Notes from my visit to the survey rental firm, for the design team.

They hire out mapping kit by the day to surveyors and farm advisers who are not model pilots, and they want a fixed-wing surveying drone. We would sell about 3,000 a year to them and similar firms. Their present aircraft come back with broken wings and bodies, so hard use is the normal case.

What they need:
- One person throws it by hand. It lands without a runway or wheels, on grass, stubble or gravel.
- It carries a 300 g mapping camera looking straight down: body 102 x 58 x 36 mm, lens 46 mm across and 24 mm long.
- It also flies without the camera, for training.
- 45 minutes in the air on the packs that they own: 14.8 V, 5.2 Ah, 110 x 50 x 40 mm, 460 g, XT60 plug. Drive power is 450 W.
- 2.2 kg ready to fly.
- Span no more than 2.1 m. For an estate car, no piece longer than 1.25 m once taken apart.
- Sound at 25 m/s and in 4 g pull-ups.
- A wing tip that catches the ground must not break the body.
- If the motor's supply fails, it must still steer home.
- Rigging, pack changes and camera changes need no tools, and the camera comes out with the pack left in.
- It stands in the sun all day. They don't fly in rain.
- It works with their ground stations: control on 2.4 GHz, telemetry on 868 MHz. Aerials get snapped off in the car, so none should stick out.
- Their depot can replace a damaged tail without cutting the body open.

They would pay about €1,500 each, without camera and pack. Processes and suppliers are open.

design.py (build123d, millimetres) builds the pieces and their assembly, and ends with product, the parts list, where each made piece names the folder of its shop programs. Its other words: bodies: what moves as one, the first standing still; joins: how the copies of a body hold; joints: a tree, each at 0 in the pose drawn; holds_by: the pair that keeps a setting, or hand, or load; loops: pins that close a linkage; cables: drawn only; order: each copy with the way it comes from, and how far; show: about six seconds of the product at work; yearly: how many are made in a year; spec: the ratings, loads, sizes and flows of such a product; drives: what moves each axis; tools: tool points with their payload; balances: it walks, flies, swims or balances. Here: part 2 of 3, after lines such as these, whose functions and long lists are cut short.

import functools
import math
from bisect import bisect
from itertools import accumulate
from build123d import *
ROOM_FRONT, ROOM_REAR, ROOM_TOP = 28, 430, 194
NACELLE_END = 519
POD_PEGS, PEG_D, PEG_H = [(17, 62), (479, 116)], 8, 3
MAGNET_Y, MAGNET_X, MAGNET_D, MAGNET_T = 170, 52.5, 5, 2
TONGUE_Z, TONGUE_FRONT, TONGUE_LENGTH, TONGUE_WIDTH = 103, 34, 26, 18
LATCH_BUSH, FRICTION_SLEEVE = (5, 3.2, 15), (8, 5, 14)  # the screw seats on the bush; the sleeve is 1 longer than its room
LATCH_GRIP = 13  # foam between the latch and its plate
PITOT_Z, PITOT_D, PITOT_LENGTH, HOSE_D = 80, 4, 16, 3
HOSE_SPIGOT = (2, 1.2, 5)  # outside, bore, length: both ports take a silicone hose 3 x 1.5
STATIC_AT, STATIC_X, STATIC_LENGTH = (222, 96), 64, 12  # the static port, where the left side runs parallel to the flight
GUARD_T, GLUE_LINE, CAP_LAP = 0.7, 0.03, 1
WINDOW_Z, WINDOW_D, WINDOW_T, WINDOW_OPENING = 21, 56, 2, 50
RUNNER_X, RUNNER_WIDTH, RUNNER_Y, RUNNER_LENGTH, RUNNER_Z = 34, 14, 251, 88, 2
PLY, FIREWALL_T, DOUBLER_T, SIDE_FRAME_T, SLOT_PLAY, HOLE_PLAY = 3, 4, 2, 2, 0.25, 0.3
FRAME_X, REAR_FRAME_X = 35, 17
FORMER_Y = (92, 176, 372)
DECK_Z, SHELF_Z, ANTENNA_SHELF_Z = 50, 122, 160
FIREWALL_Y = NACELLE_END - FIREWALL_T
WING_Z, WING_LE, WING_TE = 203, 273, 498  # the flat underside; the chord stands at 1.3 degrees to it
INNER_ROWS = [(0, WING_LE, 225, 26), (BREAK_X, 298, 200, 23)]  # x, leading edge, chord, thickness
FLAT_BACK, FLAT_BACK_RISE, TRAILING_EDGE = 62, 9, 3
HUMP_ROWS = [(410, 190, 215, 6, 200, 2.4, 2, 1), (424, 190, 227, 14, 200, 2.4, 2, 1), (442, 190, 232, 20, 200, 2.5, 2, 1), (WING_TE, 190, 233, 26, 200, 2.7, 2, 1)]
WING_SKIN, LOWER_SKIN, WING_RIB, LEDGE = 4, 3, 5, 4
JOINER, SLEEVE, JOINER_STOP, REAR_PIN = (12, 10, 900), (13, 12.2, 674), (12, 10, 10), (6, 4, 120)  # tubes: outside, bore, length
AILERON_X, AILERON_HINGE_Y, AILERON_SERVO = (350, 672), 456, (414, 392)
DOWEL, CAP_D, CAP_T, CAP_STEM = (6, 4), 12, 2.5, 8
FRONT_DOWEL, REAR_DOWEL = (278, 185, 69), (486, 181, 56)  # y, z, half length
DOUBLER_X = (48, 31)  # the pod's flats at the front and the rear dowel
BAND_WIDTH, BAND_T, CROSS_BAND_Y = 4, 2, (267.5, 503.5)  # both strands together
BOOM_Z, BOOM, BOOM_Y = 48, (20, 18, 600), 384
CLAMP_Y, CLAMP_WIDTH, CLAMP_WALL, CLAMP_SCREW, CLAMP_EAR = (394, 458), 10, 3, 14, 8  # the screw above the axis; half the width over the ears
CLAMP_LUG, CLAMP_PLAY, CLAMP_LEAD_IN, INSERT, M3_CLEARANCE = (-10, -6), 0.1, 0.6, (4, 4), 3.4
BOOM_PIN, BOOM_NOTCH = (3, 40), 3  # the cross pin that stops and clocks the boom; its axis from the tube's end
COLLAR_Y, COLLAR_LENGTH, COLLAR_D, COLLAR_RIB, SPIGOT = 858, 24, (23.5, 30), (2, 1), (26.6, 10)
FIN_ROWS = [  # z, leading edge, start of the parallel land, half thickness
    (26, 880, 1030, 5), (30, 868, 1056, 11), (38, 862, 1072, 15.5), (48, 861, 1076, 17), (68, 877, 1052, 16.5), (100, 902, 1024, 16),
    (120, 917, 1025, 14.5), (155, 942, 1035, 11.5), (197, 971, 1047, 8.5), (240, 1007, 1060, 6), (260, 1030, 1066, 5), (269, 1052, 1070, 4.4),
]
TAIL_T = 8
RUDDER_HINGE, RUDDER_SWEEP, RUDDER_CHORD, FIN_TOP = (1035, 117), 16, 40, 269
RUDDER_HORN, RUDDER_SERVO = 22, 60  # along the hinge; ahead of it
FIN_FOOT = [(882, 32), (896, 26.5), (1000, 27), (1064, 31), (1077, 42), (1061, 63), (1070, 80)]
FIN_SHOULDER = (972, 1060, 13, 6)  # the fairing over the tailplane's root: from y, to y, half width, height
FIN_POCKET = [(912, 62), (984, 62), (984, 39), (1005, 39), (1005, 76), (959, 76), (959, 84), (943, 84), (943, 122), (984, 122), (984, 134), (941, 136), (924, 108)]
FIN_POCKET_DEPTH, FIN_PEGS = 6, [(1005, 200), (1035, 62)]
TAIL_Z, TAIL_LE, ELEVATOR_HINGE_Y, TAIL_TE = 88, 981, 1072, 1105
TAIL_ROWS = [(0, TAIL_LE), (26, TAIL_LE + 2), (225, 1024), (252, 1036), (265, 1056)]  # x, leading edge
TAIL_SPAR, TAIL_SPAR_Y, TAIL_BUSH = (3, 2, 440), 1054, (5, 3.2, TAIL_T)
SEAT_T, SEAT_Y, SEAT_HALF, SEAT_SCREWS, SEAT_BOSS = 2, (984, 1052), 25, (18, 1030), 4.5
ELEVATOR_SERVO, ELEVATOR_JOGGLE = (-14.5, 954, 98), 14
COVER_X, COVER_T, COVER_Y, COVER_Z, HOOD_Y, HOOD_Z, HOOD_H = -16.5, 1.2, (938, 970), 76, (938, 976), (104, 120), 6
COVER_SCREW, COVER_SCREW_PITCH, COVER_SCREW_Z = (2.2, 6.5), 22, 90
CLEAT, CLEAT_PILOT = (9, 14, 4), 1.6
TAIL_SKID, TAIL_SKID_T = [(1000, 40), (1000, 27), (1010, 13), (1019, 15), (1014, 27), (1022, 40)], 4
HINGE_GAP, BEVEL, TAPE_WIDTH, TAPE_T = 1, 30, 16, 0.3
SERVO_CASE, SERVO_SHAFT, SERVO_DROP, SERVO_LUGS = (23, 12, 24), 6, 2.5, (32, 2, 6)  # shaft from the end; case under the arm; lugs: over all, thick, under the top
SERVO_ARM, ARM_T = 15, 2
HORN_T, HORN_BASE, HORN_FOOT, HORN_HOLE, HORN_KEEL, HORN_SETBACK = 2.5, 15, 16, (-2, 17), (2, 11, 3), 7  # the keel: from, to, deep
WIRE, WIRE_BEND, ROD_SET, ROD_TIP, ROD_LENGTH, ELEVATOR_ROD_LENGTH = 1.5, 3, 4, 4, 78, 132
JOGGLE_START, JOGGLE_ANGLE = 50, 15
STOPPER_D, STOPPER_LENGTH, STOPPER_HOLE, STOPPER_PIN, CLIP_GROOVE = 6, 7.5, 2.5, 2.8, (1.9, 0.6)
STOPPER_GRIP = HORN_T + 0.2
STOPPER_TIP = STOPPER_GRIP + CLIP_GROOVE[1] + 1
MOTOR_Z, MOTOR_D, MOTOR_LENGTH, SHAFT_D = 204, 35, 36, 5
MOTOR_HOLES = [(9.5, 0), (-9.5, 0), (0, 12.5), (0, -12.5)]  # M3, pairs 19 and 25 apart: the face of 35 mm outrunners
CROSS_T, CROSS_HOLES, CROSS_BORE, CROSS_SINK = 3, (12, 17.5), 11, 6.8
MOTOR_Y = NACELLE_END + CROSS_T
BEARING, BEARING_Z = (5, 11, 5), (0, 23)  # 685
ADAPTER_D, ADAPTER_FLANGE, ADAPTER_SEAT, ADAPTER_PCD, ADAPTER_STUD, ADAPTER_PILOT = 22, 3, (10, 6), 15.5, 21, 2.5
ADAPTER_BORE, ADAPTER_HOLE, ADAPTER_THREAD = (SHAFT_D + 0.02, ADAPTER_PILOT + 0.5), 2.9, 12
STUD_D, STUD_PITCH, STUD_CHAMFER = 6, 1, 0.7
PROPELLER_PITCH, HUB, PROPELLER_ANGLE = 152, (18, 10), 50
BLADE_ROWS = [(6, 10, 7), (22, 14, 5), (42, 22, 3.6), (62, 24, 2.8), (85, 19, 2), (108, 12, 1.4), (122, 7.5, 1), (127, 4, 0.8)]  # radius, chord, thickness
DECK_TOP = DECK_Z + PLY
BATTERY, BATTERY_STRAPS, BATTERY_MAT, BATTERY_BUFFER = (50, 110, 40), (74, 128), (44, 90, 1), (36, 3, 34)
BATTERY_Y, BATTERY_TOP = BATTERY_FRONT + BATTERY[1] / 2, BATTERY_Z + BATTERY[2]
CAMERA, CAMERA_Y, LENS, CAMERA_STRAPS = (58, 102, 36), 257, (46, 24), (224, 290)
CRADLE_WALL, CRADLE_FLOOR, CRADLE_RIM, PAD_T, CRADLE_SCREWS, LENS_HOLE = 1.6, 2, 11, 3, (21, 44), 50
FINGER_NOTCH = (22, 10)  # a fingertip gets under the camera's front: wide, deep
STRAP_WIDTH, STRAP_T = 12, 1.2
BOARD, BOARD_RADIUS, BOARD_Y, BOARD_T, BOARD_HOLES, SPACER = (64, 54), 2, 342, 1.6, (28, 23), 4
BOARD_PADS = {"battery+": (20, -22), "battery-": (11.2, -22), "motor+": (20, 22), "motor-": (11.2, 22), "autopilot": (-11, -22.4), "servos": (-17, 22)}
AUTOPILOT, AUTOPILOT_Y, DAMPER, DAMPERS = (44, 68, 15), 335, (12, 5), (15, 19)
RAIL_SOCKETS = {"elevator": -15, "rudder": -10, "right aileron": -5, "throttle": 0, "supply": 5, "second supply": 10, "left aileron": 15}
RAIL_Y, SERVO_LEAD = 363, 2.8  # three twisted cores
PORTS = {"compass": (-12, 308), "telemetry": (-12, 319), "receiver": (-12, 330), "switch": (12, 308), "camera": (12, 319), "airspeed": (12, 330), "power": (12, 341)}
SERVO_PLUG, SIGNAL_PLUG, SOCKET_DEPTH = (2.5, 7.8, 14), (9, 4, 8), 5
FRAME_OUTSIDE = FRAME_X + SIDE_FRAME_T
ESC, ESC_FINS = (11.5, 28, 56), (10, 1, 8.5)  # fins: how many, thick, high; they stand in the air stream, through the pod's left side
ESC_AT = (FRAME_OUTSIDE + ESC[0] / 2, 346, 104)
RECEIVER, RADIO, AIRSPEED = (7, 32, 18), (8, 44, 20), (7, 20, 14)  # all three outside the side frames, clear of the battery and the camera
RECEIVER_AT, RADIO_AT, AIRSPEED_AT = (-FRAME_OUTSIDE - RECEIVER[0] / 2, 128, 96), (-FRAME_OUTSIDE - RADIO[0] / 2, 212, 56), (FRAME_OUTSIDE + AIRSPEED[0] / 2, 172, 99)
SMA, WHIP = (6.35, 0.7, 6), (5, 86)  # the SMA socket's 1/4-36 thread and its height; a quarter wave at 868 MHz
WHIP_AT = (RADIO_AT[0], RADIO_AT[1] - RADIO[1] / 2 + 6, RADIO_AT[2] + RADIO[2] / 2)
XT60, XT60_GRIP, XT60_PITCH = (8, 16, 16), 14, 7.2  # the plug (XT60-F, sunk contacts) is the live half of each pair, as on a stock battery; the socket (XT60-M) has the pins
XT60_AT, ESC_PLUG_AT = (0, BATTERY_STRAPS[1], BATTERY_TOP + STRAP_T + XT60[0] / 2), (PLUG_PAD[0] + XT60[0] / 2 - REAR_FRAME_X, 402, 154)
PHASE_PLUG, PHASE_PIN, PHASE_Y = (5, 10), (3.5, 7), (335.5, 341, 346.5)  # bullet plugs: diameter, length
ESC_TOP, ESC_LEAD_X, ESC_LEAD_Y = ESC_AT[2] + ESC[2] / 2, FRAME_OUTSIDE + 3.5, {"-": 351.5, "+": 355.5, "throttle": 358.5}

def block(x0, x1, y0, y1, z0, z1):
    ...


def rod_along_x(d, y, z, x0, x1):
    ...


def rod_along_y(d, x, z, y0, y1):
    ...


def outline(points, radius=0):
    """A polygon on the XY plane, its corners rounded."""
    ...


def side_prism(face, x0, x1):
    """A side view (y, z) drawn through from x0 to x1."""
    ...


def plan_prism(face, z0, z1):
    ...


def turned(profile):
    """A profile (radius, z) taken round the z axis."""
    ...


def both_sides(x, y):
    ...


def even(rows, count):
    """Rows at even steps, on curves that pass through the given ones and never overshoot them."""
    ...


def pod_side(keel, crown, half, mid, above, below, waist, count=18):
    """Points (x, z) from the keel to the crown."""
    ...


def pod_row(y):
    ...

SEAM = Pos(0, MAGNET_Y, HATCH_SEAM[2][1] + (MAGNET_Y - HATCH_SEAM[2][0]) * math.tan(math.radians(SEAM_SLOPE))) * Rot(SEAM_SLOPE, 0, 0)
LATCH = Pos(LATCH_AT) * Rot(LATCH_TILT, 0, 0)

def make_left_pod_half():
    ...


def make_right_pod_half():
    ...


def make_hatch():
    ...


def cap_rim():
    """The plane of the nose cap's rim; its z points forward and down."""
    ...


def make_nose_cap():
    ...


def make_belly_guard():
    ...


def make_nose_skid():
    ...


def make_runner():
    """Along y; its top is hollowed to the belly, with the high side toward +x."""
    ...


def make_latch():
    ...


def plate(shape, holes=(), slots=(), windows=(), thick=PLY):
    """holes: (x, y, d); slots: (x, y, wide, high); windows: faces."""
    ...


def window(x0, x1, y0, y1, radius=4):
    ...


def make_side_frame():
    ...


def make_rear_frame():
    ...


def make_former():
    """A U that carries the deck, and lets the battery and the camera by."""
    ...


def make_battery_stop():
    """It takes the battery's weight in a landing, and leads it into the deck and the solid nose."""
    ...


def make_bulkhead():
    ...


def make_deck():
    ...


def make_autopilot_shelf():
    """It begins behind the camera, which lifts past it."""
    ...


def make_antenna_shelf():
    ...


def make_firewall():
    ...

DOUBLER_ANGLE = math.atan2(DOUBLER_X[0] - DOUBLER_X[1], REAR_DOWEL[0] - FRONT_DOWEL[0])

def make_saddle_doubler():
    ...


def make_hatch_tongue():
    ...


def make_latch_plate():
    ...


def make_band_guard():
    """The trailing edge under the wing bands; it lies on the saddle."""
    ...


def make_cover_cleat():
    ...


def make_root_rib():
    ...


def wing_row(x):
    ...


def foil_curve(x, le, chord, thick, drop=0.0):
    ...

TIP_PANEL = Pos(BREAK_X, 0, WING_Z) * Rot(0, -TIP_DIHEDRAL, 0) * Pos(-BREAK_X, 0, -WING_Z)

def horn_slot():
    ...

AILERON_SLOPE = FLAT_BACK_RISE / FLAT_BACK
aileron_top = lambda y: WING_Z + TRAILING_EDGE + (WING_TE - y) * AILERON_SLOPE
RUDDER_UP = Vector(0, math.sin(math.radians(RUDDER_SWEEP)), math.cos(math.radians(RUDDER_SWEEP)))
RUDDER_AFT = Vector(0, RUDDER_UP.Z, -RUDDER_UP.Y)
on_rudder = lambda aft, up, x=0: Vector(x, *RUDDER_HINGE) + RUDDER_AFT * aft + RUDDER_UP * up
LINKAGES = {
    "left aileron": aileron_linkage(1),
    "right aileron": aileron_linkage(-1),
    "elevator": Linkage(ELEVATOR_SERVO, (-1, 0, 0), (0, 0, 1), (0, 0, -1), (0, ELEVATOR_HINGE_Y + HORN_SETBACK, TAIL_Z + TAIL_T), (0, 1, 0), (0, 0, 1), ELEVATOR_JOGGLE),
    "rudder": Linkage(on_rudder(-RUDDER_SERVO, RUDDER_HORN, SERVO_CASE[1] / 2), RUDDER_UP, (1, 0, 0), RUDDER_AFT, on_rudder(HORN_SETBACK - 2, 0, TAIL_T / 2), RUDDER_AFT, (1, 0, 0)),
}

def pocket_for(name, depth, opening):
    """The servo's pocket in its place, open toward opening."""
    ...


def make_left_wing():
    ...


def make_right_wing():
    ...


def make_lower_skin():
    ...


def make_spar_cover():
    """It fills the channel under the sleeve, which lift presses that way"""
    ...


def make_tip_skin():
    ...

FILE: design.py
@functools.cache
def make_left_aileron():
    front = AILERON_HINGE_Y + HINGE_GAP / 2
    rake = (aileron_top(front) - WING_Z - 1) * math.tan(math.radians(BEVEL))
    section = [(front, aileron_top(front)), (front, aileron_top(front) - 1), (front + rake, WING_Z), (WING_TE, WING_Z), (WING_TE, aileron_top(WING_TE))]
    with BuildPart() as aileron:
        add(side_prism(outline(section), *AILERON_X))
        add(LINKAGES["left aileron"].horn * horn_slot(), mode=Mode.SUBTRACT)
    return aileron.part


def make_right_aileron():
    with BuildPart() as aileron:
        add(make_left_aileron().mirror(Plane.YZ))
    return aileron.part


def hinge_tape(length, notch=None):
    """Glass-cloth tape off the roll, along x, with the hinge line in its middle."""
    return plate(window(0, length, -TAPE_WIDTH / 2, TAPE_WIDTH / 2, 1), windows=[window(notch - HORN_FOOT / 2 - 1, notch + HORN_FOOT / 2 + 1, 4, TAPE_WIDTH, 1)] if notch else [], thick=TAPE_T)


def make_aileron_tape():
    return hinge_tape(AILERON_X[1] - AILERON_X[0] - 4)


def make_elevator_tape():
    return hinge_tape(2 * TAIL_ROWS[-2][0])


def make_rudder_tape():
    return hinge_tape(145, RUDDER_HORN - 4)


def make_dowel_cap():
    with BuildPart() as cap:
        add(turned([(0, -CAP_STEM), (DOWEL[1] / 2 - 0.4, -CAP_STEM), (DOWEL[1] / 2 - 0.16, -CAP_STEM + 0.6), (DOWEL[1] / 2 - 0.08, 0), (CAP_D / 2, 0), (CAP_D / 2 - 0.05, CAP_T), (0, CAP_T)]))
        fillet(cap.edges().filter_by(GeomType.CIRCLE).sort_by(Axis.Z)[-1], 1.5)
    return cap.part


# ================================================================ tail
def fin_section(z, le, land, half):
    thickest, edge = le + 0.36 * (land - le), TAIL_T / 2
    side = [(0.45 * half, le + 0.04 * (land - le)), (0.8 * half, le + 0.15 * (land - le)), (half, thickest), (edge + 0.62 * (half - edge), le + 0.7 * (land - le)), (edge, land)]
    points = [*(Vector(-x, y, z) for x, y in side[::-1]), Vector(0, le, z), *(Vector(x, y, z) for x, y in side)]
    nose = Edge.make_spline(points, parameters=[0, 0.15, 0.31, 0.41, 0.465, 0.5, 0.535, 0.59, 0.69, 0.85, 1])
    corners = [points[-1], Vector(edge, 1130, z), Vector(-edge, 1130, z), points[0]]
    return Wire([nose, *(Edge.make_line(a, b) for a, b in zip(corners, corners[1:]))])


def tail_section(x, le):
    z0, z1, nose, rear = TAIL_Z, TAIL_Z + TAIL_T, le + 9, ELEVATOR_HINGE_Y - HINGE_GAP / 2
    points = [Vector(x, nose, z0), Vector(x, le, (z0 + z1) / 2), Vector(x, nose, z1)]
    corners = [points[-1], Vector(x, rear, z1), Vector(x, rear, z0), points[0]]
    return Wire([Edge.make_spline(points, [Vector(0, -1, 0), Vector(0, 1, 0)]), *(Edge.make_line(a, b) for a, b in zip(corners, corners[1:]))])


def make_boom():
    """Along z. A notch across each end takes the frame's pin and the fin's keys, so that the fin stands upright"""
    with BuildPart() as boom:
        add(tube(*BOOM))
        chamfer(boom.edges().filter_by(GeomType.CIRCLE).filter_by(lambda edge: edge.radius > BOOM[0] / 2 - 0.1), 0.3)
        with BuildSketch(Plane.YZ):
            with Locations((0, 0), (0, BOOM[2])):
                SlotCenterToCenter(2 * BOOM_NOTCH, BOOM_PIN[0] + 0.1, rotation=90)
        extrude(amount=BOOM[0], both=True, mode=Mode.SUBTRACT)
    return boom.part


def fin_pockets():
    """Seats of the boom with its two keys, the leads and the skid, all open to the centre plane"""
    end = BOOM_Y + BOOM[2]
    key = rod_along_x(BOOM_PIN[0], end - BOOM_NOTCH, BOOM_Z, 7, BOOM[0]) + block(7, BOOM[0], end - BOOM_NOTCH, end + 1, BOOM_Z - BOOM_PIN[0] / 2, BOOM_Z + BOOM_PIN[0] / 2)
    return [
        rod_along_y(BOOM[0] + 0.1, 0, BOOM_Z, COLLAR_Y, end + 0.2) - key - key.mirror(Plane.YZ),
        side_prism(outline(FIN_POCKET), -FIN_POCKET_DEPTH, FIN_POCKET_DEPTH),
        side_prism(Face(outline(TAIL_SKID, 2).outer_wire().offset_2d(0.1)), -TAIL_SKID_T / 2, TAIL_SKID_T / 2),
    ]


@functools.cache
def fin_body():
    in_plan = lambda v: (v.Y, v.Z)
    lip, front = on_rudder(-HINGE_GAP / 2, -1.5), on_rudder(-HINGE_GAP / 2, 170)
    profile = outline([*FIN_FOOT, in_plan(on_rudder(35, -1.5)), in_plan(lip), in_plan(front), (FIN_FOOT[0][0], front.Z)])
    profile = profile.fillet_2d(9, [v for v in profile.vertices() if (round(v.X), round(v.Y)) in FIN_FOOT[3:]])
    slot = side_prism(outline([(TAIL_LE - 0.3, TAIL_Z - SEAT_T), (1130, TAIL_Z - SEAT_T), (1130, TAIL_Z + TAIL_T), (TAIL_LE - 0.3, TAIL_Z + TAIL_T)]), -30, 30)
    with BuildPart() as shoulder:
        y0, y1, half, high = FIN_SHOULDER
        with BuildSketch(Plane.XY.offset(TAIL_Z + TAIL_T)):
            with Locations((0, (y0 + y1) / 2)):
                RectangleRounded(2 * half, y1 - y0, 8)
        extrude(amount=high)
        fillet(shoulder.edges().group_by(Axis.Z)[-1], high - 2)
    with BuildPart() as fin:
        add(Solid.make_loft([fin_section(*row) for row in even(FIN_ROWS, 28)]))
        add(shoulder.part)
        add(side_prism(profile, -30, 30), mode=Mode.INTERSECT)
        add(rod_along_y(SPIGOT[0], 0, BOOM_Z, FIN_FOOT[0][0] - SPIGOT[1], FIN_FOOT[0][0] + 6))
        add(slot, mode=Mode.SUBTRACT)
        for pocket in fin_pockets():
            add(pocket, mode=Mode.SUBTRACT)
    return fin.part


COVER_POINTS = [(ELEVATOR_SERVO[1] + side * COVER_SCREW_PITCH / 2, COVER_SCREW_Z) for side in (-1, 1)]


def elevator_servo_pocket():
    (length, width, height), (x, y, z) = SERVO_CASE, ELEVATOR_SERVO
    return block(-30, x + SERVO_DROP + height, y - width / 2 - 0.2, y + width / 2 + 0.2, z + SERVO_SHAFT - length - 0.2, z + SERVO_SHAFT + 0.2)


@functools.cache
def make_left_fin_half():
    with BuildPart() as half:
        add(fin_body())
        add(block(-30, 0, 840, 1140, 0, 300), mode=Mode.SUBTRACT)
        for at in FIN_PEGS:
            add(rod_along_x(PEG_D, *at, -PEG_H, 1))
        add(elevator_servo_pocket(), mode=Mode.SUBTRACT)
        add(Pos(-1, 0, 0) * pocket_for("rudder", 25, (1, 0, 0)), mode=Mode.SUBTRACT)
    return half.part


@functools.cache
def make_right_fin_half():
    (length, width, height), (lugs, lug_t, lug_drop), (x, y, z) = SERVO_CASE, SERVO_LUGS, ELEVATOR_SERVO
    middle = z + SERVO_SHAFT - length / 2
    with BuildPart() as half:
        add(fin_body())
        add(block(0, 30, 840, 1140, 0, 300), mode=Mode.SUBTRACT)
        add(side_prism(window(*COVER_Y, COVER_Z - 1, HOOD_Z[1] + 1, 3), COVER_X, -9))  # the cover's seat
        for at in FIN_PEGS:
            add(rod_along_x(PEG_D + 0.2, *at, -PEG_H - 0.3, 1), mode=Mode.SUBTRACT)
        add(elevator_servo_pocket(), mode=Mode.SUBTRACT)
        add(block(-30, x + SERVO_DROP + lug_drop + lug_t, y - width / 2 - 0.2, y + width / 2 + 0.2, middle - lugs / 2 - 0.2, middle + lugs / 2 + 0.2), mode=Mode.SUBTRACT)
        bay = [(y - 6, z - 4), (y + 6, z - 4), (y + 13, z + 10), (y + 13, z + 19), (y - 13, z + 19), (y - 13, z + 10)]
        add(side_prism(outline(bay), -30, x + ROD_TIP + 1), mode=Mode.SUBTRACT)  # the arm swings here
        add(block(-30, COVER_X + CLEAT[2], COVER_Y[0], COVER_Y[1] + 0.2, COVER_SCREW_Z - CLEAT[1] / 2 - 0.1, COVER_SCREW_Z + CLEAT[1] / 2 + 0.1), mode=Mode.SUBTRACT)  # the cleats' rebate
        for at in COVER_POINTS:  # for the screws' tips
            add(rod_along_x(3, *at, -30, COVER_X + COVER_SCREW[1]), mode=Mode.SUBTRACT)
    return half.part


def flap_section(chord, hinge_side):
    """Across a rudder or elevator (aft, thickness): square on the tape's side, bevelled on the other."""
    half, front = TAIL_T / 2, HINGE_GAP / 2
    points = [(front, half), (chord - 11, half), (chord, TRAILING_EDGE / 2), (chord, -TRAILING_EDGE / 2), (chord - 11, -half),
              (front + (TAIL_T - 1) * math.tan(math.radians(BEVEL + 2)), -half), (front, half - 1)]
    return outline([(a, hinge_side * b) for a, b in points])


@functools.cache
def make_rudder():
    with BuildPart() as rudder:
        add(Solid.extrude(Plane(on_rudder(0, 0), x_dir=RUDDER_AFT, z_dir=RUDDER_UP) * flap_section(RUDDER_CHORD, -1), RUDDER_UP * 180))
        add(block(-9, 9, 1000, 1140, FIN_TOP, 320), mode=Mode.SUBTRACT)
        add(LINKAGES["rudder"].horn * horn_slot(), mode=Mode.SUBTRACT)
    return rudder.part


@functools.cache
def make_tailplane():
    with BuildPart() as tailplane:
        add(Solid.make_loft([tail_section(*row) for row in [*((-x, le) for x, le in TAIL_ROWS[:0:-1]), *TAIL_ROWS]], True))
        with BuildSketch(Plane.YZ) as groove:  # for the carbon tube
            with Locations((TAIL_SPAR_Y, TAIL_Z - 1)):
                SlotCenterToCenter(6, TAIL_SPAR[0] + 0.1, rotation=90)
        extrude(amount=TAIL_SPAR[2] / 2 + 0.3, both=True, mode=Mode.SUBTRACT)
        with Locations(*((side * SEAT_SCREWS[0], SEAT_SCREWS[1], TAIL_Z) for side in (-1, 1))):
            Hole(TAIL_BUSH[0] / 2 + 0.05)
    return tailplane.part


@functools.cache
def make_elevator():
    span = TAIL_ROWS[-1][0]
    with BuildPart() as elevator:
        add(side_prism(Pos(ELEVATOR_HINGE_Y, TAIL_Z + TAIL_T / 2) * flap_section(TAIL_TE - ELEVATOR_HINGE_Y, -1), -span - 1, span + 1))
        add(plan_prism(window(-span, span, 1000, TAIL_TE + 0.5, 8), 80, 100), mode=Mode.INTERSECT)
        add(LINKAGES["elevator"].horn * horn_slot(), mode=Mode.SUBTRACT)
    return elevator.part


def insert_pin(length):
    """A tapered seat for an M3 insert, from z = 0 up, and the screw's hole beyond it"""
    (d, deep), taper = INSERT, math.tan(math.radians(0.6))
    return turned([(0, -30), (d / 2 + 0.3, -30), (d / 2 + 0.02, 0), (d / 2 + 0.02 - deep * taper, deep), (M3_CLEARANCE / 2 + 0.05, deep), (M3_CLEARANCE / 2 + 0.05 - (length - deep) * taper, length), (0, length)])


def clamp_pin():
    return Plane((CLAMP_EAR, CLAMP_SCREW, 0), z_dir=(-1, 0, 0)) * insert_pin(2 * CLAMP_EAR + 1)


def make_tailplane_seat():
    """Its top lies on z = 0."""
    (front, rear), (x, y) = SEAT_Y, SEAT_SCREWS
    with BuildPart() as seat:
        add(plan_prism(window(-SEAT_HALF, SEAT_HALF, front, rear, 2), -SEAT_T, 0))
        with BuildSketch(Plane.XY.offset(-SEAT_T)):  # a stiffening skirt on each side
            with Locations((-SEAT_HALF + 1, (front + rear) / 2), (SEAT_HALF - 1, (front + rear) / 2)):
                Rectangle(1.6, rear - front - 5)
        extrude(amount=SEAT_BOSS, dir=(0, 0, -1), taper=1.5)
        with Locations((-x, y, -SEAT_T), (x, y, -SEAT_T)):
            Cone(3.9, 4, SEAT_BOSS, align=(Align.CENTER, Align.CENTER, Align.MAX))
        fillet(seat.edges().filter_by(GeomType.CIRCLE).filter_by(lambda edge: edge.radius > 3.95), 0.6)
        for side in (-1, 1):
            add(Pos(side * x, y, -SEAT_T - SEAT_BOSS) * insert_pin(SEAT_T + SEAT_BOSS), mode=Mode.SUBTRACT)
    return seat.part


def make_tail_collar():
    bore, cup, floor = BOOM[0] / 2 + 0.15, SPIGOT[0] / 2 + 0.05, COLLAR_LENGTH - SPIGOT[1] - 0.3
    with BuildPart() as collar:
        add(turned([(bore, 0), (COLLAR_D[0] / 2, 0), (COLLAR_D[1] / 2 - 0.7, floor - 3), (COLLAR_D[1] / 2, COLLAR_LENGTH),
                    (cup + 0.15, COLLAR_LENGTH), (cup, floor), (cup - 0.6, floor), (bore + 0.08, floor - 7)]))
        (wide, high), front, rear = COLLAR_RIB, COLLAR_D[0] / 2, COLLAR_D[1] / 2
        rib = [(0, front - 0.6, front + high, wide / 2 - 0.25), (floor - 3, rear - 1.3, rear - 0.7 + high, wide / 2), (COLLAR_LENGTH, rear - 0.6, rear + high, wide / 2 + 0.25)]
        loft([Pos(0, 0, z) * window(-half, half, -crest, -root, 0) for z, root, crest, half in rib], ruled=True)  # the rib along its top
    return collar.part


def make_tail_skid():
    with BuildPart() as skid:
        extrude(outline(TAIL_SKID, 2), amount=TAIL_SKID_T / 2, both=True)
    return skid.part


def hood(grow, top):
    """The fairing over the elevator servo's arm, or its hollow. x runs forward."""
    with BuildPart() as shape:
        extrude(window(-HOOD_Y[1] - 9, -HOOD_Y[0] + grow, HOOD_Z[0] - grow, HOOD_Z[1] + grow, 6 + grow), amount=top, taper=6)
        fillet(shape.edges().group_by(Axis.Z)[-1], 3.2 + grow)
    return shape.part


def make_servo_cover():
    with BuildPart() as cover:
        extrude(window(-COVER_Y[1], -COVER_Y[0], COVER_Z, HOOD_Z[0] + 3, 2), amount=COVER_T)
        add(hood(0, HOOD_H))
        add(hood(-COVER_T, HOOD_H - COVER_T), mode=Mode.SUBTRACT)
        add(block(-1100, -HOOD_Y[1], 0, 200, -1, 20), mode=Mode.SUBTRACT)
        with Locations(*((-y, z) for y, z in COVER_POINTS)):
            Hole(COVER_SCREW[0] / 2 + 0.15)
    return cover.part


def make_boom_clamp():
    """The boom runs along z; the slit points to +y."""
    bore, outer, span = (BOOM[0] + CLAMP_PLAY) / 2, BOOM[0] / 2 + CLAMP_WALL, REAR_FRAME_X + PLY
    with BuildPart() as clamp:
        with BuildSketch() as profile:
            Circle(outer)
            add(window(-CLAMP_EAR, CLAMP_EAR, 0, CLAMP_SCREW + 4.5, 2))
            add(window(-span, span, *CLAMP_LUG, 0))
            add(window(-REAR_FRAME_X, REAR_FRAME_X, CLAMP_LUG[0], CLAMP_LUG[1] + 1, 0))
            Circle(bore, mode=Mode.SUBTRACT)
            add(window(-0.75, 0.75, 0, 30, 0), mode=Mode.SUBTRACT)
        extrude(amount=CLAMP_WIDTH / 2)
        draft(clamp.faces().filter_by(lambda face: abs(face.normal_at().Z) < 0.1), Plane.XY, 0.6)
        with Locations((0, 0, CLAMP_WIDTH / 2)):
            Cone(bore - 1, bore + CLAMP_LEAD_IN, 1 + CLAMP_LEAD_IN, align=(Align.CENTER, Align.CENTER, Align.MAX), mode=Mode.SUBTRACT)
        mirror(about=Plane.XY)
        add(clamp_pin(), mode=Mode.SUBTRACT)
    return clamp.part


# ================================================================ linkages
def make_horn():
    """x aft, y away from the surface."""
    (x, y), (start, end, deep) = HORN_HOLE, HORN_KEEL
    with BuildPart() as horn:
        with BuildSketch():
            add(outline([(0, 0), (start, 0), (start, -deep), (end, -deep), (end, 0), (HORN_BASE, 0), (HORN_BASE, 1.8), (9, 4), (x + 3.1, y + 1.5), (x - 3.3, y - 1), (0, 4)]))
            with Locations(HORN_HOLE):
                Circle(3.6)
                Circle(STOPPER_PIN / 2 + 0.1, mode=Mode.SUBTRACT)
        extrude(amount=HORN_T / 2, both=True)
        extrude(window(0, HORN_BASE, 0, 1.8, 0), amount=HORN_FOOT / 2, both=True, taper=0.6)  # the foot spreads the load on the foam
    return horn.part


def pushrod(length, joggle=0):
    """It starts in the servo's arm, along z, and runs along x."""
    corners = [(0, 0, -ROD_TIP), (0, 0, ROD_SET)]
    if joggle:
        corners += [(JOGGLE_START, 0, ROD_SET), (JOGGLE_START + joggle / math.tan(math.radians(JOGGLE_ANGLE)), 0, ROD_SET + joggle)]
    with BuildPart() as wire:
        with BuildLine():
            FilletPolyline(*corners, (length, 0, ROD_SET + joggle), radius=WIRE_BEND)
        with BuildSketch(Plane.XY.offset(-ROD_TIP)):
            Circle(WIRE / 2)
        sweep()
    return wire.part


def make_pushrod():
    return pushrod(ROD_LENGTH)


def make_elevator_pushrod():
    return pushrod(ELEVATOR_ROD_LENGTH, ELEVATOR_JOGGLE)


def stopper_profile():
    body, pin, groove, groove_end = STOPPER_D / 2, STOPPER_PIN / 2, CLIP_GROOVE[0] / 2, -STOPPER_GRIP - CLIP_GROOVE[1]
    return [(0, -STOPPER_TIP), (pin - 0.3, -STOPPER_TIP), (pin, -STOPPER_TIP + 0.3), (pin, groove_end), (groove, groove_end), (groove, -STOPPER_GRIP), (pin, -STOPPER_GRIP),
            (pin, 0), (body, 0), (body, STOPPER_LENGTH), (0, STOPPER_LENGTH)]


STOPPER_DRILL, STOPPER_TAP = 0.7, 2.4  # the drill's point and the thread's end over the shoulder


def make_rod_stopper():
    """It swivels in the horn, and its set screw squeezes the pushrod."""
    with BuildPart() as stopper:
        add(turned(stopper_profile()))
        add(turned([(0, STOPPER_DRILL), (1.25, STOPPER_DRILL + 0.75), (1.25, STOPPER_TAP), (1.5, STOPPER_TAP), (1.5, STOPPER_LENGTH), (0, STOPPER_LENGTH)]), mode=Mode.SUBTRACT)
        add(rod_along_x(WIRE + 0.1, 0, STOPPER_HOLE, -5, 5), mode=Mode.SUBTRACT)
    return stopper.part


# ================================================================ drive
CROSS_TURN = math.degrees(math.atan2(CROSS_HOLES[1], CROSS_HOLES[0]))


def cross_outline():
    with BuildSketch() as shape:
        Circle(MOTOR_D / 2)
        for turn in (CROSS_TURN, -CROSS_TURN):
            SlotCenterToCenter(2 * math.hypot(*CROSS_HOLES), 9, rotation=turn)
        Circle(CROSS_BORE / 2, mode=Mode.SUBTRACT)
        with Locations(*MOTOR_HOLES, *both_sides(*CROSS_HOLES)):
            Circle(M3_CLEARANCE / 2, mode=Mode.SUBTRACT)
    return shape.face()


def make_motor_cross():
    with BuildPart() as cross:
        extrude(cross_outline(), amount=CROSS_T)
        with Locations(*(Plane((x, y, 0), z_dir=(0, 0, -1)) for x, y in MOTOR_HOLES)):
            CounterSinkHole(M3_CLEARANCE / 2, CROSS_SINK / 2, counter_sink_angle=90)
    return cross.part


def adapter_profile():
    (seat_d, seat), (bore_d, bore), stud = ADAPTER_SEAT, ADAPTER_BORE, STUD_D / 2
    tip = seat + ADAPTER_STUD
    return [(bore_d / 2, 0), (ADAPTER_D / 2, 0), (ADAPTER_D / 2, ADAPTER_FLANGE), (seat_d / 2, ADAPTER_FLANGE), (seat_d / 2, seat), (stud, seat),
            (stud, tip - STUD_CHAMFER), (stud - STUD_CHAMFER, tip), (0, tip), (0, bore), (bore_d / 2, bore)]


def make_propeller_adapter():
    """Piloted on the motor's shaft and screwed to its bell; the M6 stud takes the 6 mm bore of a standard propeller."""
    with BuildPart() as adapter:
        add(turned(adapter_profile()))
        with PolarLocations(ADAPTER_PCD / 2, 3):
            Hole(ADAPTER_HOLE / 2)
    return adapter.part


def make_motor_stator():
    """Base, bearing tube and twelve wound teeth of a 3536 outrunner, along z from its mounting face."""
    (_, seat, wide), (front, rear) = BEARING, BEARING_Z
    with BuildPart() as stator:
        add(turned([(MOTOR_D / 2 - 1, 0), (MOTOR_D / 2, 1), (MOTOR_D / 2, 6), (7, 6), (7, 10), (9, 10), (9, 26), (7, 26), (7, rear + wide), (seat / 2, rear + wide),
                    (seat / 2, rear), (4.6, rear), (4.6, front + wide), (seat / 2, front + wide), (seat / 2, 0.3), (seat / 2 + 0.3, 0)]))
        with Locations((0, 0, 18)), PolarLocations(11, 12):
            Box(5, 3.6, 19)
        with Locations((0, 0, 18)), PolarLocations(13.5, 12):
            Box(1, 5.6, 14)
        with Locations(*MOTOR_HOLES):
            Cylinder(1.5, 12, mode=Mode.SUBTRACT)
    return stator.part


def make_motor_rotor():
    """Bell, fourteen magnets and shaft."""
    r, top, groove = SHAFT_D / 2, MOTOR_LENGTH, BEARING_Z[0] - 0.75
    with BuildPart() as rotor:
        add(turned([(0, -2.2), (r - 0.3, -2.2), (r, -1.9), (r, groove), (2, groove), (2, groove + 0.75), (r, groove + 0.75), (r, BEARING_Z[1] + BEARING[2]), (3.3, BEARING_Z[1] + BEARING[2]),
                    (3.3, top - 5), (MOTOR_D / 2 - 1.2, top - 5), (MOTOR_D / 2 - 1.2, 7), (MOTOR_D / 2, 7), (MOTOR_D / 2, top - 3), (MOTOR_D / 2 - 3, top), (r, top),
                    (r, top + ADAPTER_PILOT - 0.3), (r - 0.3, top + ADAPTER_PILOT), (0, top + ADAPTER_PILOT)]))
        with Locations((0, 0, 18)), PolarLocations(15.5, 14):
            Box(1.8, 5, 15)
        with Locations((0, 0, top - 2.5)):
            with PolarLocations(ADAPTER_PCD / 2, 3):
                Cylinder(1.25, 5, mode=Mode.SUBTRACT)
            with PolarLocations(13.3, 6, 30):
                Cylinder(1.9, 6, mode=Mode.SUBTRACT)
    return rotor.part


def make_propeller():
    """Along z from the hub's front face; the blades lie along x."""
    def section(radius, chord, thick):
        twist = min(42, math.degrees(math.atan(PROPELLER_PITCH / (2 * math.pi * radius)))) * min(1, radius / 22)
        return Plane.YZ.offset(radius) * Pos(0, HUB[1] / 2) * Rot(0, 0, twist) * Wire([Edge.make_ellipse(chord / 2, thick / 2)])
    blade = Solid.make_loft([section(*row) for row in BLADE_ROWS])
    with BuildPart() as propeller:
        Cylinder(HUB[0] / 2, HUB[1], align=(Align.CENTER, Align.CENTER, Align.MIN))
        add([blade, blade.rotate(Axis.Z, 180)])
        Hole(3.05)
    return propeller.part


# ================================================================ payload and board
def finger_notch(top):
    """At the middle of the camera's front, from the cradle's underside up."""
    wide, deep = FINGER_NOTCH
    return extrude(window(-wide / 2, wide / 2, -CAMERA[1] / 2 - deep, -CAMERA[1] / 2 + deep), amount=top, taper=-2, mode=Mode.PRIVATE)


def make_camera_cradle():
    wide, long = CAMERA[0] + 0.6, CAMERA[1] + 0.6
    with BuildPart() as cradle:
        with BuildSketch():
            RectangleRounded(wide + 2 * CRADLE_WALL, long + 2 * CRADLE_WALL, 4 + CRADLE_WALL)
        extrude(amount=CRADLE_RIM, taper=-1.5)
        with BuildSketch(Plane.XY.offset(CRADLE_FLOOR)):
            RectangleRounded(wide, long, 4)
        extrude(amount=CRADLE_RIM, taper=-1.5, mode=Mode.SUBTRACT)
        fillet(cradle.edges().filter_by_position(Axis.Z, CRADLE_FLOOR - 0.1, CRADLE_FLOOR + 0.1), 0.6)
        add(finger_notch(CRADLE_RIM + 1), mode=Mode.SUBTRACT)
        Hole(LENS_HOLE / 2)
        with Locations(*both_sides(*CRADLE_SCREWS)):
            Hole(1.7)
    return cradle.part


def make_camera_pad():
    wide, long, (notch_wide, notch_deep) = CAMERA[0] / 2, CAMERA[1] / 2, FINGER_NOTCH
    notch = window(-notch_wide / 2, notch_wide / 2, -long - notch_deep, -long + notch_deep)
    return plate(window(-wide, wide, -long, long), [(0, 0, LENS_HOLE), *((x, y, 7) for x, y in both_sides(*CRADLE_SCREWS))], windows=[notch], thick=PAD_T)


def make_power_board():
    holes = [*((x, y, 3.2) for x, y in both_sides(*BOARD_HOLES)), *((*BOARD_PADS[name], 3) for name in ("battery+", "battery-", "motor+", "motor-"))]
    return plate(window(-BOARD[0] / 2, BOARD[0] / 2, -BOARD[1] / 2, BOARD[1] / 2, BOARD_RADIUS), holes, thick=BOARD_T)


# ================================================================ bought parts
def case(size, radius=1.5):
    """A unit's case, about its middle."""
    with BuildPart() as part:
        Box(*size)
        if radius:
            fillet(part.edges().filter_by((Axis.X, Axis.Y, Axis.Z)[size.index(min(size))]), radius)
    return part.part


def tube(outside, bore, length):
    with BuildPart() as part:
        Cylinder(outside / 2, length, align=(Align.CENTER, Align.CENTER, Align.MIN))
        if bore:
            Hole(bore / 2)
    return part.part


def make_servo_case():
    """The shaft runs along z; z = 0 is the middle of the arm."""
    (length, width, height), (lugs, lug_t, lug_drop) = SERVO_CASE, SERVO_LUGS
    middle, top = length / 2 - SERVO_SHAFT, -SERVO_DROP
    with BuildPart() as servo:
        add(block(-SERVO_SHAFT, length - SERVO_SHAFT, -width / 2, width / 2, top - height, top - 3.5))
        add(block(middle - lugs / 2, middle + lugs / 2, -width / 2, width / 2, top - lug_drop - lug_t, top - lug_drop))
        with Locations((0, 0, top - 2)):
            Cylinder(width / 2 - 0.2, 4)
            with Locations((7, 0)):
                Cylinder(2.8, 4)
        with Locations((middle - 14, 0, top - lug_drop), (middle + 14, 0, top - lug_drop)):
            Hole(1)
        add(turned([(0, top - 6), (3.55, top - 6), (3.55, top - 3.9), (2.45, top - 3.9), (2.45, top), (0, top)]), mode=Mode.SUBTRACT)
    return servo.part


def make_servo_output():
    """Splined shaft and arm."""
    top = -SERVO_DROP
    with BuildPart() as output:
        with BuildSketch():
            Circle(3.6)
            add(outline([(0, -3), (SERVO_ARM, -2), (SERVO_ARM, 2), (0, 3)]))
            with Locations((SERVO_ARM, 0)):
                Circle(2.1)
            with Locations((SERVO_ARM, 0), (SERVO_ARM - 3.5, 0), (SERVO_ARM - 7, 0)):
                Circle(WIRE / 2 + 0.05, mode=Mode.SUBTRACT)
        extrude(amount=ARM_T / 2, both=True)
        add(turned([(0, top - 5.9), (3.5, top - 5.9), (3.5, top - 4), (2.4, top - 4), (2.4, top + 0.2), (3.4, top + 0.2), (3.4, 0), (0, 0)]))
    return output.part


def make_camera():
    """It looks down; z = 0 is its front."""
    with BuildPart() as camera:
        with BuildSketch():
            RectangleRounded(*CAMERA[:2], 4)
        extrude(amount=CAMERA[2])
        add(turned([(0, 0), (LENS[0] / 2, 0), (LENS[0] / 2, -10), (LENS[0] / 2 - 4, -10), (LENS[0] / 2 - 4, -LENS[1]), (13, -LENS[1]), (12, -LENS[1] + 1.5), (0, -LENS[1] + 1.5)]))
    return camera.part


AUTOPILOT_Z = SHELF_Z + PLY + DAMPER[1]
PLUG_Z = AUTOPILOT_Z + AUTOPILOT[2] - SOCKET_DEPTH


def make_autopilot():
    with BuildPart() as autopilot:
        add(Pos(0, AUTOPILOT_Y, AUTOPILOT_Z + AUTOPILOT[2] / 2) * case(AUTOPILOT, 4))
        for size, places in ((SERVO_PLUG, [(x, RAIL_Y) for x in RAIL_SOCKETS.values()]), (SIGNAL_PLUG, PORTS.values())):
            for x, y in places:
                add(Pos(x, y, PLUG_Z) * plug(size), mode=Mode.SUBTRACT)
    return autopilot.part


def plug(size):
    """Keyed by one bevelled corner."""
    x, y = size[0] / 2, size[1] / 2
    return plan_prism(outline([(-x, -y), (x, -y), (x, y - 0.8), (x - 0.8, y), (-x, y)]), 0, size[2])


def make_power_plug():
    wide, _, high = XT60
    with BuildPart() as part:
        add(block(-wide / 2, wide / 2 - 0.3, -XT60_GRIP, 0, -high / 2, high / 2))
        add(block(-2.8, 2.8, 0, 7, -6.8, 6.8))
    return part.part


def make_power_socket():
    wide, long, high = XT60
    with BuildPart() as part:
        add(block(-wide / 2, wide / 2, 0, long, -high / 2, high / 2))
        add(block(-2.8, 2.8, 0, 7, -6.8, 6.8), mode=Mode.SUBTRACT)
    return part.part


def make_phase_plug():
    (d, length), (pin_d, pin) = PHASE_PLUG, PHASE_PIN
    return turned([(0, -pin), (pin_d / 2 - 0.5, -pin), (pin_d / 2, 0.8 - pin), (pin_d / 2, 0), (d / 2, 0), (d / 2, length), (0, length)])


def make_speed_controller():
    (count, thick, high), (x, y, z) = ESC_FINS, ESC_AT
    with BuildPart() as controller:
        add(Pos(ESC_AT) * case(ESC))
        with BuildSketch(Plane.YZ.offset(x + ESC[0] / 2)):
            with Locations((y, z)), GridLocations(0, (ESC[2] - 4) / (count - 1), 1, count):
                Rectangle(ESC[1], thick)
        extrude(amount=high)
        with Locations(*((ESC_LEAD_X, y, ESC_TOP) for y in PHASE_Y)):
            Cylinder(PHASE_PIN[0] / 2, 2 * (PHASE_PIN[1] + 1), mode=Mode.SUBTRACT)
    return controller.part


def make_telemetry_radio():
    with BuildPart() as radio:
        add(Pos(RADIO_AT) * case(RADIO))
        add(Pos(WHIP_AT) * tube(SMA[0], 0, SMA[2]))
    return radio.part


def make_telemetry_antenna():
    """A whip on an SMA nut."""
    (bore, _, deep), (d, length) = SMA, WHIP
    return turned([(bore / 2, 0), (3.9, 0), (3.9, deep + 4), (d / 2, deep + 10), (d / 2, length - 1), (d / 2 - 1, length), (0, length), (0, deep + 0.5), (bore / 2, deep + 0.5)])


def flush_port(bore, length):
    """A pitot tube or a static port, from its flange inward along z; it ends in the spigot for its hose."""
    d, way, long = HOSE_SPIGOT
    shoulder = length - long
    return turned([(bore / 2, -0.6), (2.8, -0.6), (2.8, 0), (PITOT_D / 2, 0), (PITOT_D / 2, shoulder), (d / 2, shoulder), (d / 2, length - 0.5), (d / 2 - 0.3, length),
                   (way / 2, length), (way / 2, shoulder - 1), (bore / 2, shoulder - 2)])

def strap(corners):
    """A hook-and-loop strap drawn tight round the corners (x, z) of one side and their mirror images."""
    inner = outline([*corners, *((-x, z) for x, z in corners[::-1])])
    with BuildPart() as part:
        with BuildSketch(Plane.XZ):
            add(Face(inner.outer_wire().offset_2d(STRAP_T)))
            add(inner, mode=Mode.SUBTRACT)
        extrude(amount=STRAP_WIDTH / 2, both=True)
    return part.part


def band_eye(dowel, x0, x1):
    y, z, _ = dowel
    return rod_along_x(DOWEL[0] + BAND_T + 0.6, y, z, x0, x1), rod_along_x(DOWEL[0], y, z, x0 - 1, x1 + 1)


def wing_band(path, lift=0.0):
    """A rubber band from the front dowel over the wing to the rear dowel. path: its middle in plan, (x, y); lift: where it lies over another."""
    top, tail = foil_curve(*wing_row(abs(path[0][0]))), WING_TE
    steps = [k / 12 for k in range(13)]
    (front_y, front_z, _), (rear_y, rear_z, _), r = FRONT_DOWEL, REAR_DOWEL, DOWEL[0] / 2

    def side(off):
        def point(t):
            at, way = top.position_at(t ** 1.6), top.tangent_at(t ** 1.6)
            out = off + lift * math.sin(math.pi * t ** 2.4) ** 0.5
            return (at.Y - way.Z * out, at.Z + way.Y * out)
        points = [point(t) for t in steps]
        rest = [points[-1], (tail + off, WING_Z + TRAILING_EDGE + off), (tail + off, WING_Z - off / 4), (rear_y + r + off * 0.8 - 0.6, rear_z - 1 - off / 2), (front_y - r - off + 0.4, front_z), points[0]]
        return Face(Wire([Edge.make_spline([Vector(*p) for p in points]), *(Edge.make_line(Vector(*a), Vector(*b)) for a, b in zip(rest, rest[1:]))]))

    plan = [(path[0][0], 260), *path, (path[-1][0], 510)]
    strip = plan_prism(outline([*((x - BAND_WIDTH / 2, y) for x, y in plan), *((x + BAND_WIDTH / 2, y) for x, y in plan[::-1])]), 160, 250)
    eyes = [band_eye(dowel, -80, 80) for dowel in (FRONT_DOWEL, REAR_DOWEL)]
    with BuildPart() as band:
        add(side_prism(side(BAND_T + 0.1), -80, 80))
        add(side_prism(side(0.1), -80, 80), mode=Mode.SUBTRACT)
        add(block(-81, 81, front_y, rear_y, 150, 195), mode=Mode.SUBTRACT)
        add([ring for ring, _ in eyes])
        add([bore for _, bore in eyes], mode=Mode.SUBTRACT)
        add(strip, mode=Mode.INTERSECT)
    return band.part


def cross_band(dowel, y, x):
    """A band that runs from one end of a dowel over the pod to the other, at station y; its eyes lie at x."""
    dowel_y, z, _ = dowel
    shoulder = [p for p in pod_side(*pod_row(y)[1:], 60) if p[1] > WING_Z - 2]

    def arch(off):
        side = [Vector(x - 1 + off, z), *(Vector(a * (1 + off / x), b + off * (1 - (a / x) ** 2 / 2)) for a, b in shoulder)]
        curve = Edge.make_spline([*side[1:], *(Vector(-p.X, p.Y) for p in side[-2:0:-1])])
        corners = [curve @ 1, Vector(-side[0].X, z + 2), Vector(-side[0].X, z - 2), Vector(side[0].X, z - 2), Vector(side[0].X, z + 2), curve @ 0]
        return Face(Wire([curve, *(Edge.make_line(a, b) for a, b in zip(corners, corners[1:]))]))

    with BuildPart() as band:
        with BuildSketch(Plane.XZ.offset(-y)):
            add(arch(BAND_T + 0.2))
            add(arch(0.2), mode=Mode.SUBTRACT)
        extrude(amount=BAND_WIDTH / 2, both=True)
        for side in (-1, 1):
            x0, x1 = sorted((side * (x - 0.8), side * (x + 1.2)))
            ring, bore = band_eye(dowel, x0, x1)
            add([ring, block(x0, x1, y, dowel_y, z - 2, z + 2)])
            add(bore, mode=Mode.SUBTRACT)
    return band.part


def centre_band():
    """A band along the wing's root joint, looped round the front and the rear band."""
    top, crown = foil_curve(*INNER_ROWS[0]), HUMP_ROWS[-1][2]
    nose, half = pod_row(CROSS_BAND_Y[0])[2], BAND_WIDTH / 2

    def side(off):
        points = [Vector(top.position_at(t).Y - top.tangent_at(t).Z * off, top.position_at(t).Z + top.tangent_at(t).Y * off) for t in (0.03, 0.07, 0.13, 0.21, 0.3, 0.38)]
        start, end = Vector(CROSS_BAND_Y[0] - 2, nose + BAND_T + 0.1 + off), Vector(CROSS_BAND_Y[1] + 2, crown + BAND_T + 0.1 + off)
        corners = [points[-1], Vector(CROSS_BAND_Y[1] - 3, end.Y), end, Vector(end.X, 200), Vector(start.X, 200), start, start + Vector(4, 0.3), points[0]]
        return Face(Wire([Edge.make_spline(points), *(Edge.make_line(a, b) for a, b in zip(corners, corners[1:]))]))

    with BuildPart() as band:
        add(side_prism(side(BAND_T * 0.6 + 0.1), -BAND_WIDTH / 2, BAND_WIDTH / 2))
        add(side_prism(side(0.1), -BAND_WIDTH, BAND_WIDTH), mode=Mode.SUBTRACT)
        for y, z in zip(CROSS_BAND_Y, (nose, crown)):
            add(side_prism(window(y - half - 1.2, y + half + 1.2, z - 0.5, z + BAND_T + 1.3, 1), -half, half))
            add(block(-BAND_WIDTH, BAND_WIDTH, y - half, y + half, z + 0.2, z + BAND_T + 0.2), mode=Mode.SUBTRACT)
    return band.part


def screw(profile, key, socket_from, socket_to):
    with BuildPart() as part:
        add(turned(profile))
        with BuildSketch(Plane.XY.offset(socket_from)):
            RegularPolygon(key / 2, 6, major_radius=False)
        extrude(amount=socket_to - socket_from, mode=Mode.SUBTRACT)
    return part.part


def shank(d, length, top=0.0):
    return [(0, -length), (0.38 * d, -length), (d / 2, -length + 0.12 * d), (d / 2, top)]


def cap_screw(d, length):
    head = {2.5: 2.25, 3: 2.75}[d]
    return screw([*shank(d, length), (head, 0), (head, 0.9 * d), (head - 0.1 * d, d), (0, d)], d - 0.5, 0.45 * d, d)


def button_screw(length):
    return screw([*shank(3, length), (2.85, 0), (2.85, 0.25), (2.6, 0.66), (1.3, 1.65), (0, 1.65)], 2, 0.66, 1.65)


def countersunk_screw(length):
    return screw([*shank(3, length, -1.86), (3.36, 0), (0, 0)], 2, -1.32, 0)


def tapping_screw(d, length):
    with BuildPart() as part:
        add(turned([(0, -length), (0.1 * d, -length), (d / 2, 0.8 * d - length), (d / 2, 0), (0.95 * d, 0), (0.95 * d, 0.48 * d), (0.64 * d, 0.83 * d), (0, 0.83 * d)]))
        with Locations((0, 0, 0.83 * d)):
            for turn in (0, 90):
                Box(d, 0.2 * d, 0.9 * d, rotation=(0, 0, turn), mode=Mode.SUBTRACT)
    return part.part


def nut(d, flats, high, ring=0.0):
    with BuildPart() as part:
        with BuildSketch():
            RegularPolygon(flats / 2, 6, major_radius=False)
        extrude(amount=high)
        add(turned([(0, 0), (flats / 2, 0), (0.6 * flats, 0.08 * flats), (0.6 * flats, high - 0.08 * flats), (flats / 2, high), (0, high)]), mode=Mode.INTERSECT)
        if ring:
            add(turned([(0, high), (0.47 * flats, high), (0.4 * flats, high + ring), (0, high + ring)]))
        Hole(d / 2)
    return part.part


def e_clip(groove, outside, thick):
    with BuildPart() as part:
        add(tube(outside, groove, thick))
        add(block(0, outside, -0.4 * groove, 0.4 * groove, 0, thick), mode=Mode.SUBTRACT)
    return part.part


def blind_nut(length):
    return turned([(1.5, -0.8), (4, -0.8), (4, 0), (2.05, 0), (2.05, length), (1.5, length)])


# ================================================================ places
along_x = lambda x, y, z, way=1: Location(Plane((x, y, z), x_dir=(0, 1, 0), z_dir=(way, 0, 0)))
along_y = lambda x, y, z, way=1: Location(Plane((x, y, z), x_dir=(1, 0, 0), z_dir=(0, way, 0)))
side_view = lambda x: Location(Plane.YZ.offset(x))
front_view = lambda y: Location(Plane.XZ.offset(-y))  # a plate so placed stands forward of y
FLIP = Rot(180, 0, 0)
MOTOR = along_y(0, MOTOR_Y, MOTOR_Z)
ROTOR = MOTOR * Rot(0, 0, 90 - PROPELLER_ANGLE)
ADAPTER = ROTOR * Pos(0, 0, MOTOR_LENGTH)
PROPELLER = ADAPTER * Pos(0, 0, ADAPTER_SEAT[1])
CROSS = along_y(0, NACELLE_END, MOTOR_Z)
CRADLE = Pos(0, CAMERA_Y, DECK_TOP)
CAMERA_Z = DECK_TOP + CRADLE_FLOOR + PAD_T
BOARD_Z = DECK_TOP + SPACER
CRADLE_POINTS = [(x, CAMERA_Y + y) for x, y in both_sides(*CRADLE_SCREWS)]
BOARD_POINTS = [(x, BOARD_Y + y) for x, y in both_sides(*BOARD_HOLES)]
SEAT_POINTS = [(side * SEAT_SCREWS[0], SEAT_SCREWS[1]) for side in (-1, 1)]
AILERON_HINGE = Vector(0, AILERON_HINGE_Y, aileron_top(AILERON_HINGE_Y))
SWITCH_X = 44.5
XT60_PLACES = [Location(Plane(XT60_AT, x_dir=(0, 0, 1), z_dir=(0, 1, 0))), Pos(ESC_PLUG_AT) * Rot(90, 0, 0)]
LATCH_TOP = LATCH * Pos(0, 0, LATCH_BUSH[2] - LATCH_GRIP)


def doubler_place(side):
    way = Vector(-side * math.sin(DOUBLER_ANGLE), math.cos(DOUBLER_ANGLE), 0)
    normal = way.cross(Vector(0, 0, 1))
    return Location(Plane(Vector(side * DOUBLER_X[0], FRONT_DOWEL[0], 0) - normal * DOUBLER_T * (side < 0), x_dir=way, z_dir=normal))


def aileron_tape_place(x):
    return Pos(x, AILERON_HINGE.Y, AILERON_HINGE.Z) * Rot(-math.degrees(math.atan(AILERON_SLOPE)), 0, 0)


if __name__ == "__main__":
    links, sides = list(LINKAGES.values()), (1, -1)
    right = Rot(0, 180, 0) * Pos(0, 0, -LOWER_SKIN)
    side_frame, rear_frame, former, doubler, root_rib = make_side_frame(), make_rear_frame(), make_former(), make_saddle_doubler(), make_root_rib()
    lower_skin, tip_skin, aileron_tape, dowel_cap, clamp = make_lower_skin(), make_tip_skin(), make_aileron_tape(), make_dowel_cap(), make_boom_clamp()
    servo_case, servo_output, horn, rod, stopper = make_servo_case(), make_servo_output(), make_horn(), make_pushrod(), make_rod_stopper()
    keeper, set_screw, stopper_clip = tube(3.2, WIRE, 2.5), screw([*shank(3, 4), (0, 0)], 1.5, -1.5, 0), e_clip(1.9, 4.5, 0.5)
    sleeve, joiner_stop, magnet, insert, washer = tube(*SLEEVE), tube(*JOINER_STOP), tube(MAGNET_D, 0, MAGNET_T), turned([(1.5, -4), (2, -4), (2, 0), (1.5, 0)]), tube(7, 3.2, 0.5)
    bearing_inner, bearing_outer = tube(6.9, BEARING[0], BEARING[2]), tube(BEARING[1], 7, BEARING[2])
    ply_nut, spacer, damper, firewall_nut = blind_nut(PLY), tube(6, 3.2, SPACER), case((DAMPER[0], DAMPER[0], DAMPER[1]), 0), blind_nut(3.5)
    clamp_screw, cross_screw, motor_screw, adapter_screw = cap_screw(3, 16), cap_screw(3, 8), countersunk_screw(8), cap_screw(2.5, 8)
    cradle_screw, board_screw, tail_screw = button_screw(6), button_screw(10), button_screw(16)
    servo_plug, signal_plug, power_plug, power_socket = plug(SERVO_PLUG), plug(SIGNAL_PLUG), make_power_plug(), make_power_socket()
    tail_bush, phase_plug = tube(*TAIL_BUSH), make_phase_plug()
    spar_cover, band_guard, cleat, cover_screw = make_spar_cover(), make_band_guard(), make_cover_cleat(), tapping_screw(*COVER_SCREW)
    battery_strap = strap([(BATTERY[0] / 2, DECK_Z), (BATTERY[0] / 2, BATTERY_TOP)])
    camera_strap = strap([(CAMERA[0] / 2 + 2.3, DECK_Z), (CAMERA[0] / 2 + 2.3, DECK_TOP + CRADLE_RIM), (CAMERA[0] / 2, CAMERA_Z + CAMERA[2])])
    assembly = Compound(children=[
        # pod
        Location() * make_left_pod_half(),  # Left pod half-1
        Location() * make_right_pod_half(),  # Right pod half-1
        Location() * make_hatch(),  # Hatch-1
        Pos(0, TONGUE_FRONT, TONGUE_Z - PLY) * make_hatch_tongue(),  # Hatch tongue-1
        *[SEAM * Pos(side * MAGNET_X, 0, z) * magnet for z in (-MAGNET_T, 0) for side in sides],  # Magnet
        LATCH * Pos(0, 0, -LATCH_GRIP - PLY) * make_latch_plate(),  # Latch plate-1
        LATCH * Pos(0, 0, -LATCH_GRIP - PLY) * ply_nut,  # Blind nut-1
        LATCH * Pos(0, 0, -LATCH_GRIP) * tube(*LATCH_BUSH),  # Latch bush-1
        LATCH * make_latch(),  # Latch-1
        LATCH * Pos(0, 0, -(LATCH_GRIP + FRICTION_SLEEVE[2]) / 2) * tube(*FRICTION_SLEEVE),  # Friction sleeve-1
        LATCH_TOP * washer,  # Latch washer-1
        LATCH_TOP * Pos(0, 0, 0.5) * button_screw(20),  # Latch screw-1
        Location(cap_rim()) * make_nose_cap(),  # Nose cap-1
        Location() * make_belly_guard(),  # Belly guard-1
        Location() * make_nose_skid(),  # Nose skid-1
        *[Pos(side * RUNNER_X, RUNNER_Y, RUNNER_Z) * Rot(0, 0, 90 - 90 * side) * make_runner() for side in sides],  # Runner
        Pos(0, CAMERA_Y, WINDOW_Z) * tube(WINDOW_D, 0, WINDOW_T),  # Window-1
        along_y(0, -CAP_LAP, PITOT_Z) * flush_port(2, PITOT_LENGTH),  # Pitot tube-1
        along_x(STATIC_X, *STATIC_AT, -1) * flush_port(1.2, STATIC_LENGTH),  # Static port-1
        *[doubler_place(side) * doubler for side in sides],  # Saddle doubler
        along_x(-FRONT_DOWEL[2], *FRONT_DOWEL[:2]) * tube(*DOWEL, 2 * FRONT_DOWEL[2]),  # Front dowel-1
        along_x(-REAR_DOWEL[2], *REAR_DOWEL[:2]) * tube(*DOWEL, 2 * REAR_DOWEL[2]),  # Rear dowel-1
        *[along_x(side * x, y, z, side) * dowel_cap for y, z, x in (FRONT_DOWEL, REAR_DOWEL) for side in sides],  # Dowel cap
        # frame
        *[side_view(x) * side_frame for x in (FRAME_X, -FRAME_OUTSIDE)],  # Side frame
        *[side_view(x) * rear_frame for x in (REAR_FRAME_X, -REAR_FRAME_X - PLY)],  # Rear frame
        *[front_view(y + PLY) * former for y in FORMER_Y[:2]],  # Former
        front_view(FORMER_Y[2] + PLY) * make_bulkhead(),  # Bulkhead-1
        Pos(0, 0, DECK_Z) * make_deck(),  # Deck-1
        front_view(ROOM_FRONT + PLY) * make_battery_stop(),  # Battery stop-1
        Pos(0, 0, SHELF_Z) * make_autopilot_shelf(),  # Autopilot shelf-1
        Pos(0, 0, ANTENNA_SHELF_Z) * make_antenna_shelf(),  # Antenna shelf-1
        front_view(NACELLE_END) * make_firewall(),  # Firewall-1
        *[along_y(x, FIREWALL_Y, MOTOR_Z + z) * firewall_nut for x, z in both_sides(*CROSS_HOLES)],  # Firewall nut
        *[front_view(y) * Pos(0, BOOM_Z) * clamp for y in CLAMP_Y],  # Boom clamp
        *[along_x(CLAMP_EAR, y, BOOM_Z + CLAMP_SCREW) * insert for y in CLAMP_Y],  # Insert
        *[along_x(-CLAMP_EAR, y, BOOM_Z + CLAMP_SCREW, -1) * washer for y in CLAMP_Y],  # Clamp washer
        *[along_x(-CLAMP_EAR - 0.5, y, BOOM_Z + CLAMP_SCREW, -1) * clamp_screw for y in CLAMP_Y],  # Clamp screw
        along_x(-BOOM_PIN[1] / 2, BOOM_Y + BOOM_NOTCH, BOOM_Z) * tube(BOOM_PIN[0], 0, BOOM_PIN[1]),  # Boom pin-1
        # drive
        CROSS * make_motor_cross(),  # Motor cross-1
        *[CROSS * Pos(x, y, CROSS_T) * cross_screw for x, y in both_sides(*CROSS_HOLES)],  # Cross screw
        *[CROSS * Pos(x, y, 0.04) * FLIP * motor_screw for x, y in MOTOR_HOLES],  # Motor screw
        MOTOR * make_motor_stator(),  # Motor stator-1
        ROTOR * make_motor_rotor(),  # Motor rotor-1
        *[MOTOR * Pos(0, 0, z) * bearing_outer for z in BEARING_Z],  # Bearing outer ring
        *[MOTOR * Pos(0, 0, z) * bearing_inner for z in BEARING_Z],  # Bearing inner ring
        ROTOR * Pos(0, 0, BEARING_Z[0] - 0.72) * e_clip(4, 9, 0.7),  # Shaft clip-1
        ADAPTER * make_propeller_adapter(),  # Propeller adapter-1
        *[ADAPTER * Rot(0, 0, turn) * Pos(ADAPTER_PCD / 2, 0, ADAPTER_FLANGE) * adapter_screw for turn in (0, 120, 240)],  # Adapter screw
        PROPELLER * make_propeller(),  # Propeller-1
        PROPELLER * Pos(0, 0, HUB[1]) * tube(12, 6.4, 1.6),  # Propeller washer-1
        PROPELLER * Pos(0, 0, HUB[1] + 1.6) * nut(6, 10, 5.2, 1.8),  # Propeller nut-1
        # wing
        Location() * make_left_wing(),  # Left wing-1
        Location() * make_right_wing(),  # Right wing-1
        *[Pos(0, 0, WING_Z) * turn * lower_skin for turn in (Location(), right)],  # Lower skin
        TIP_PANEL * Pos(0, 0, WING_Z) * tip_skin,  # Tip skin-1
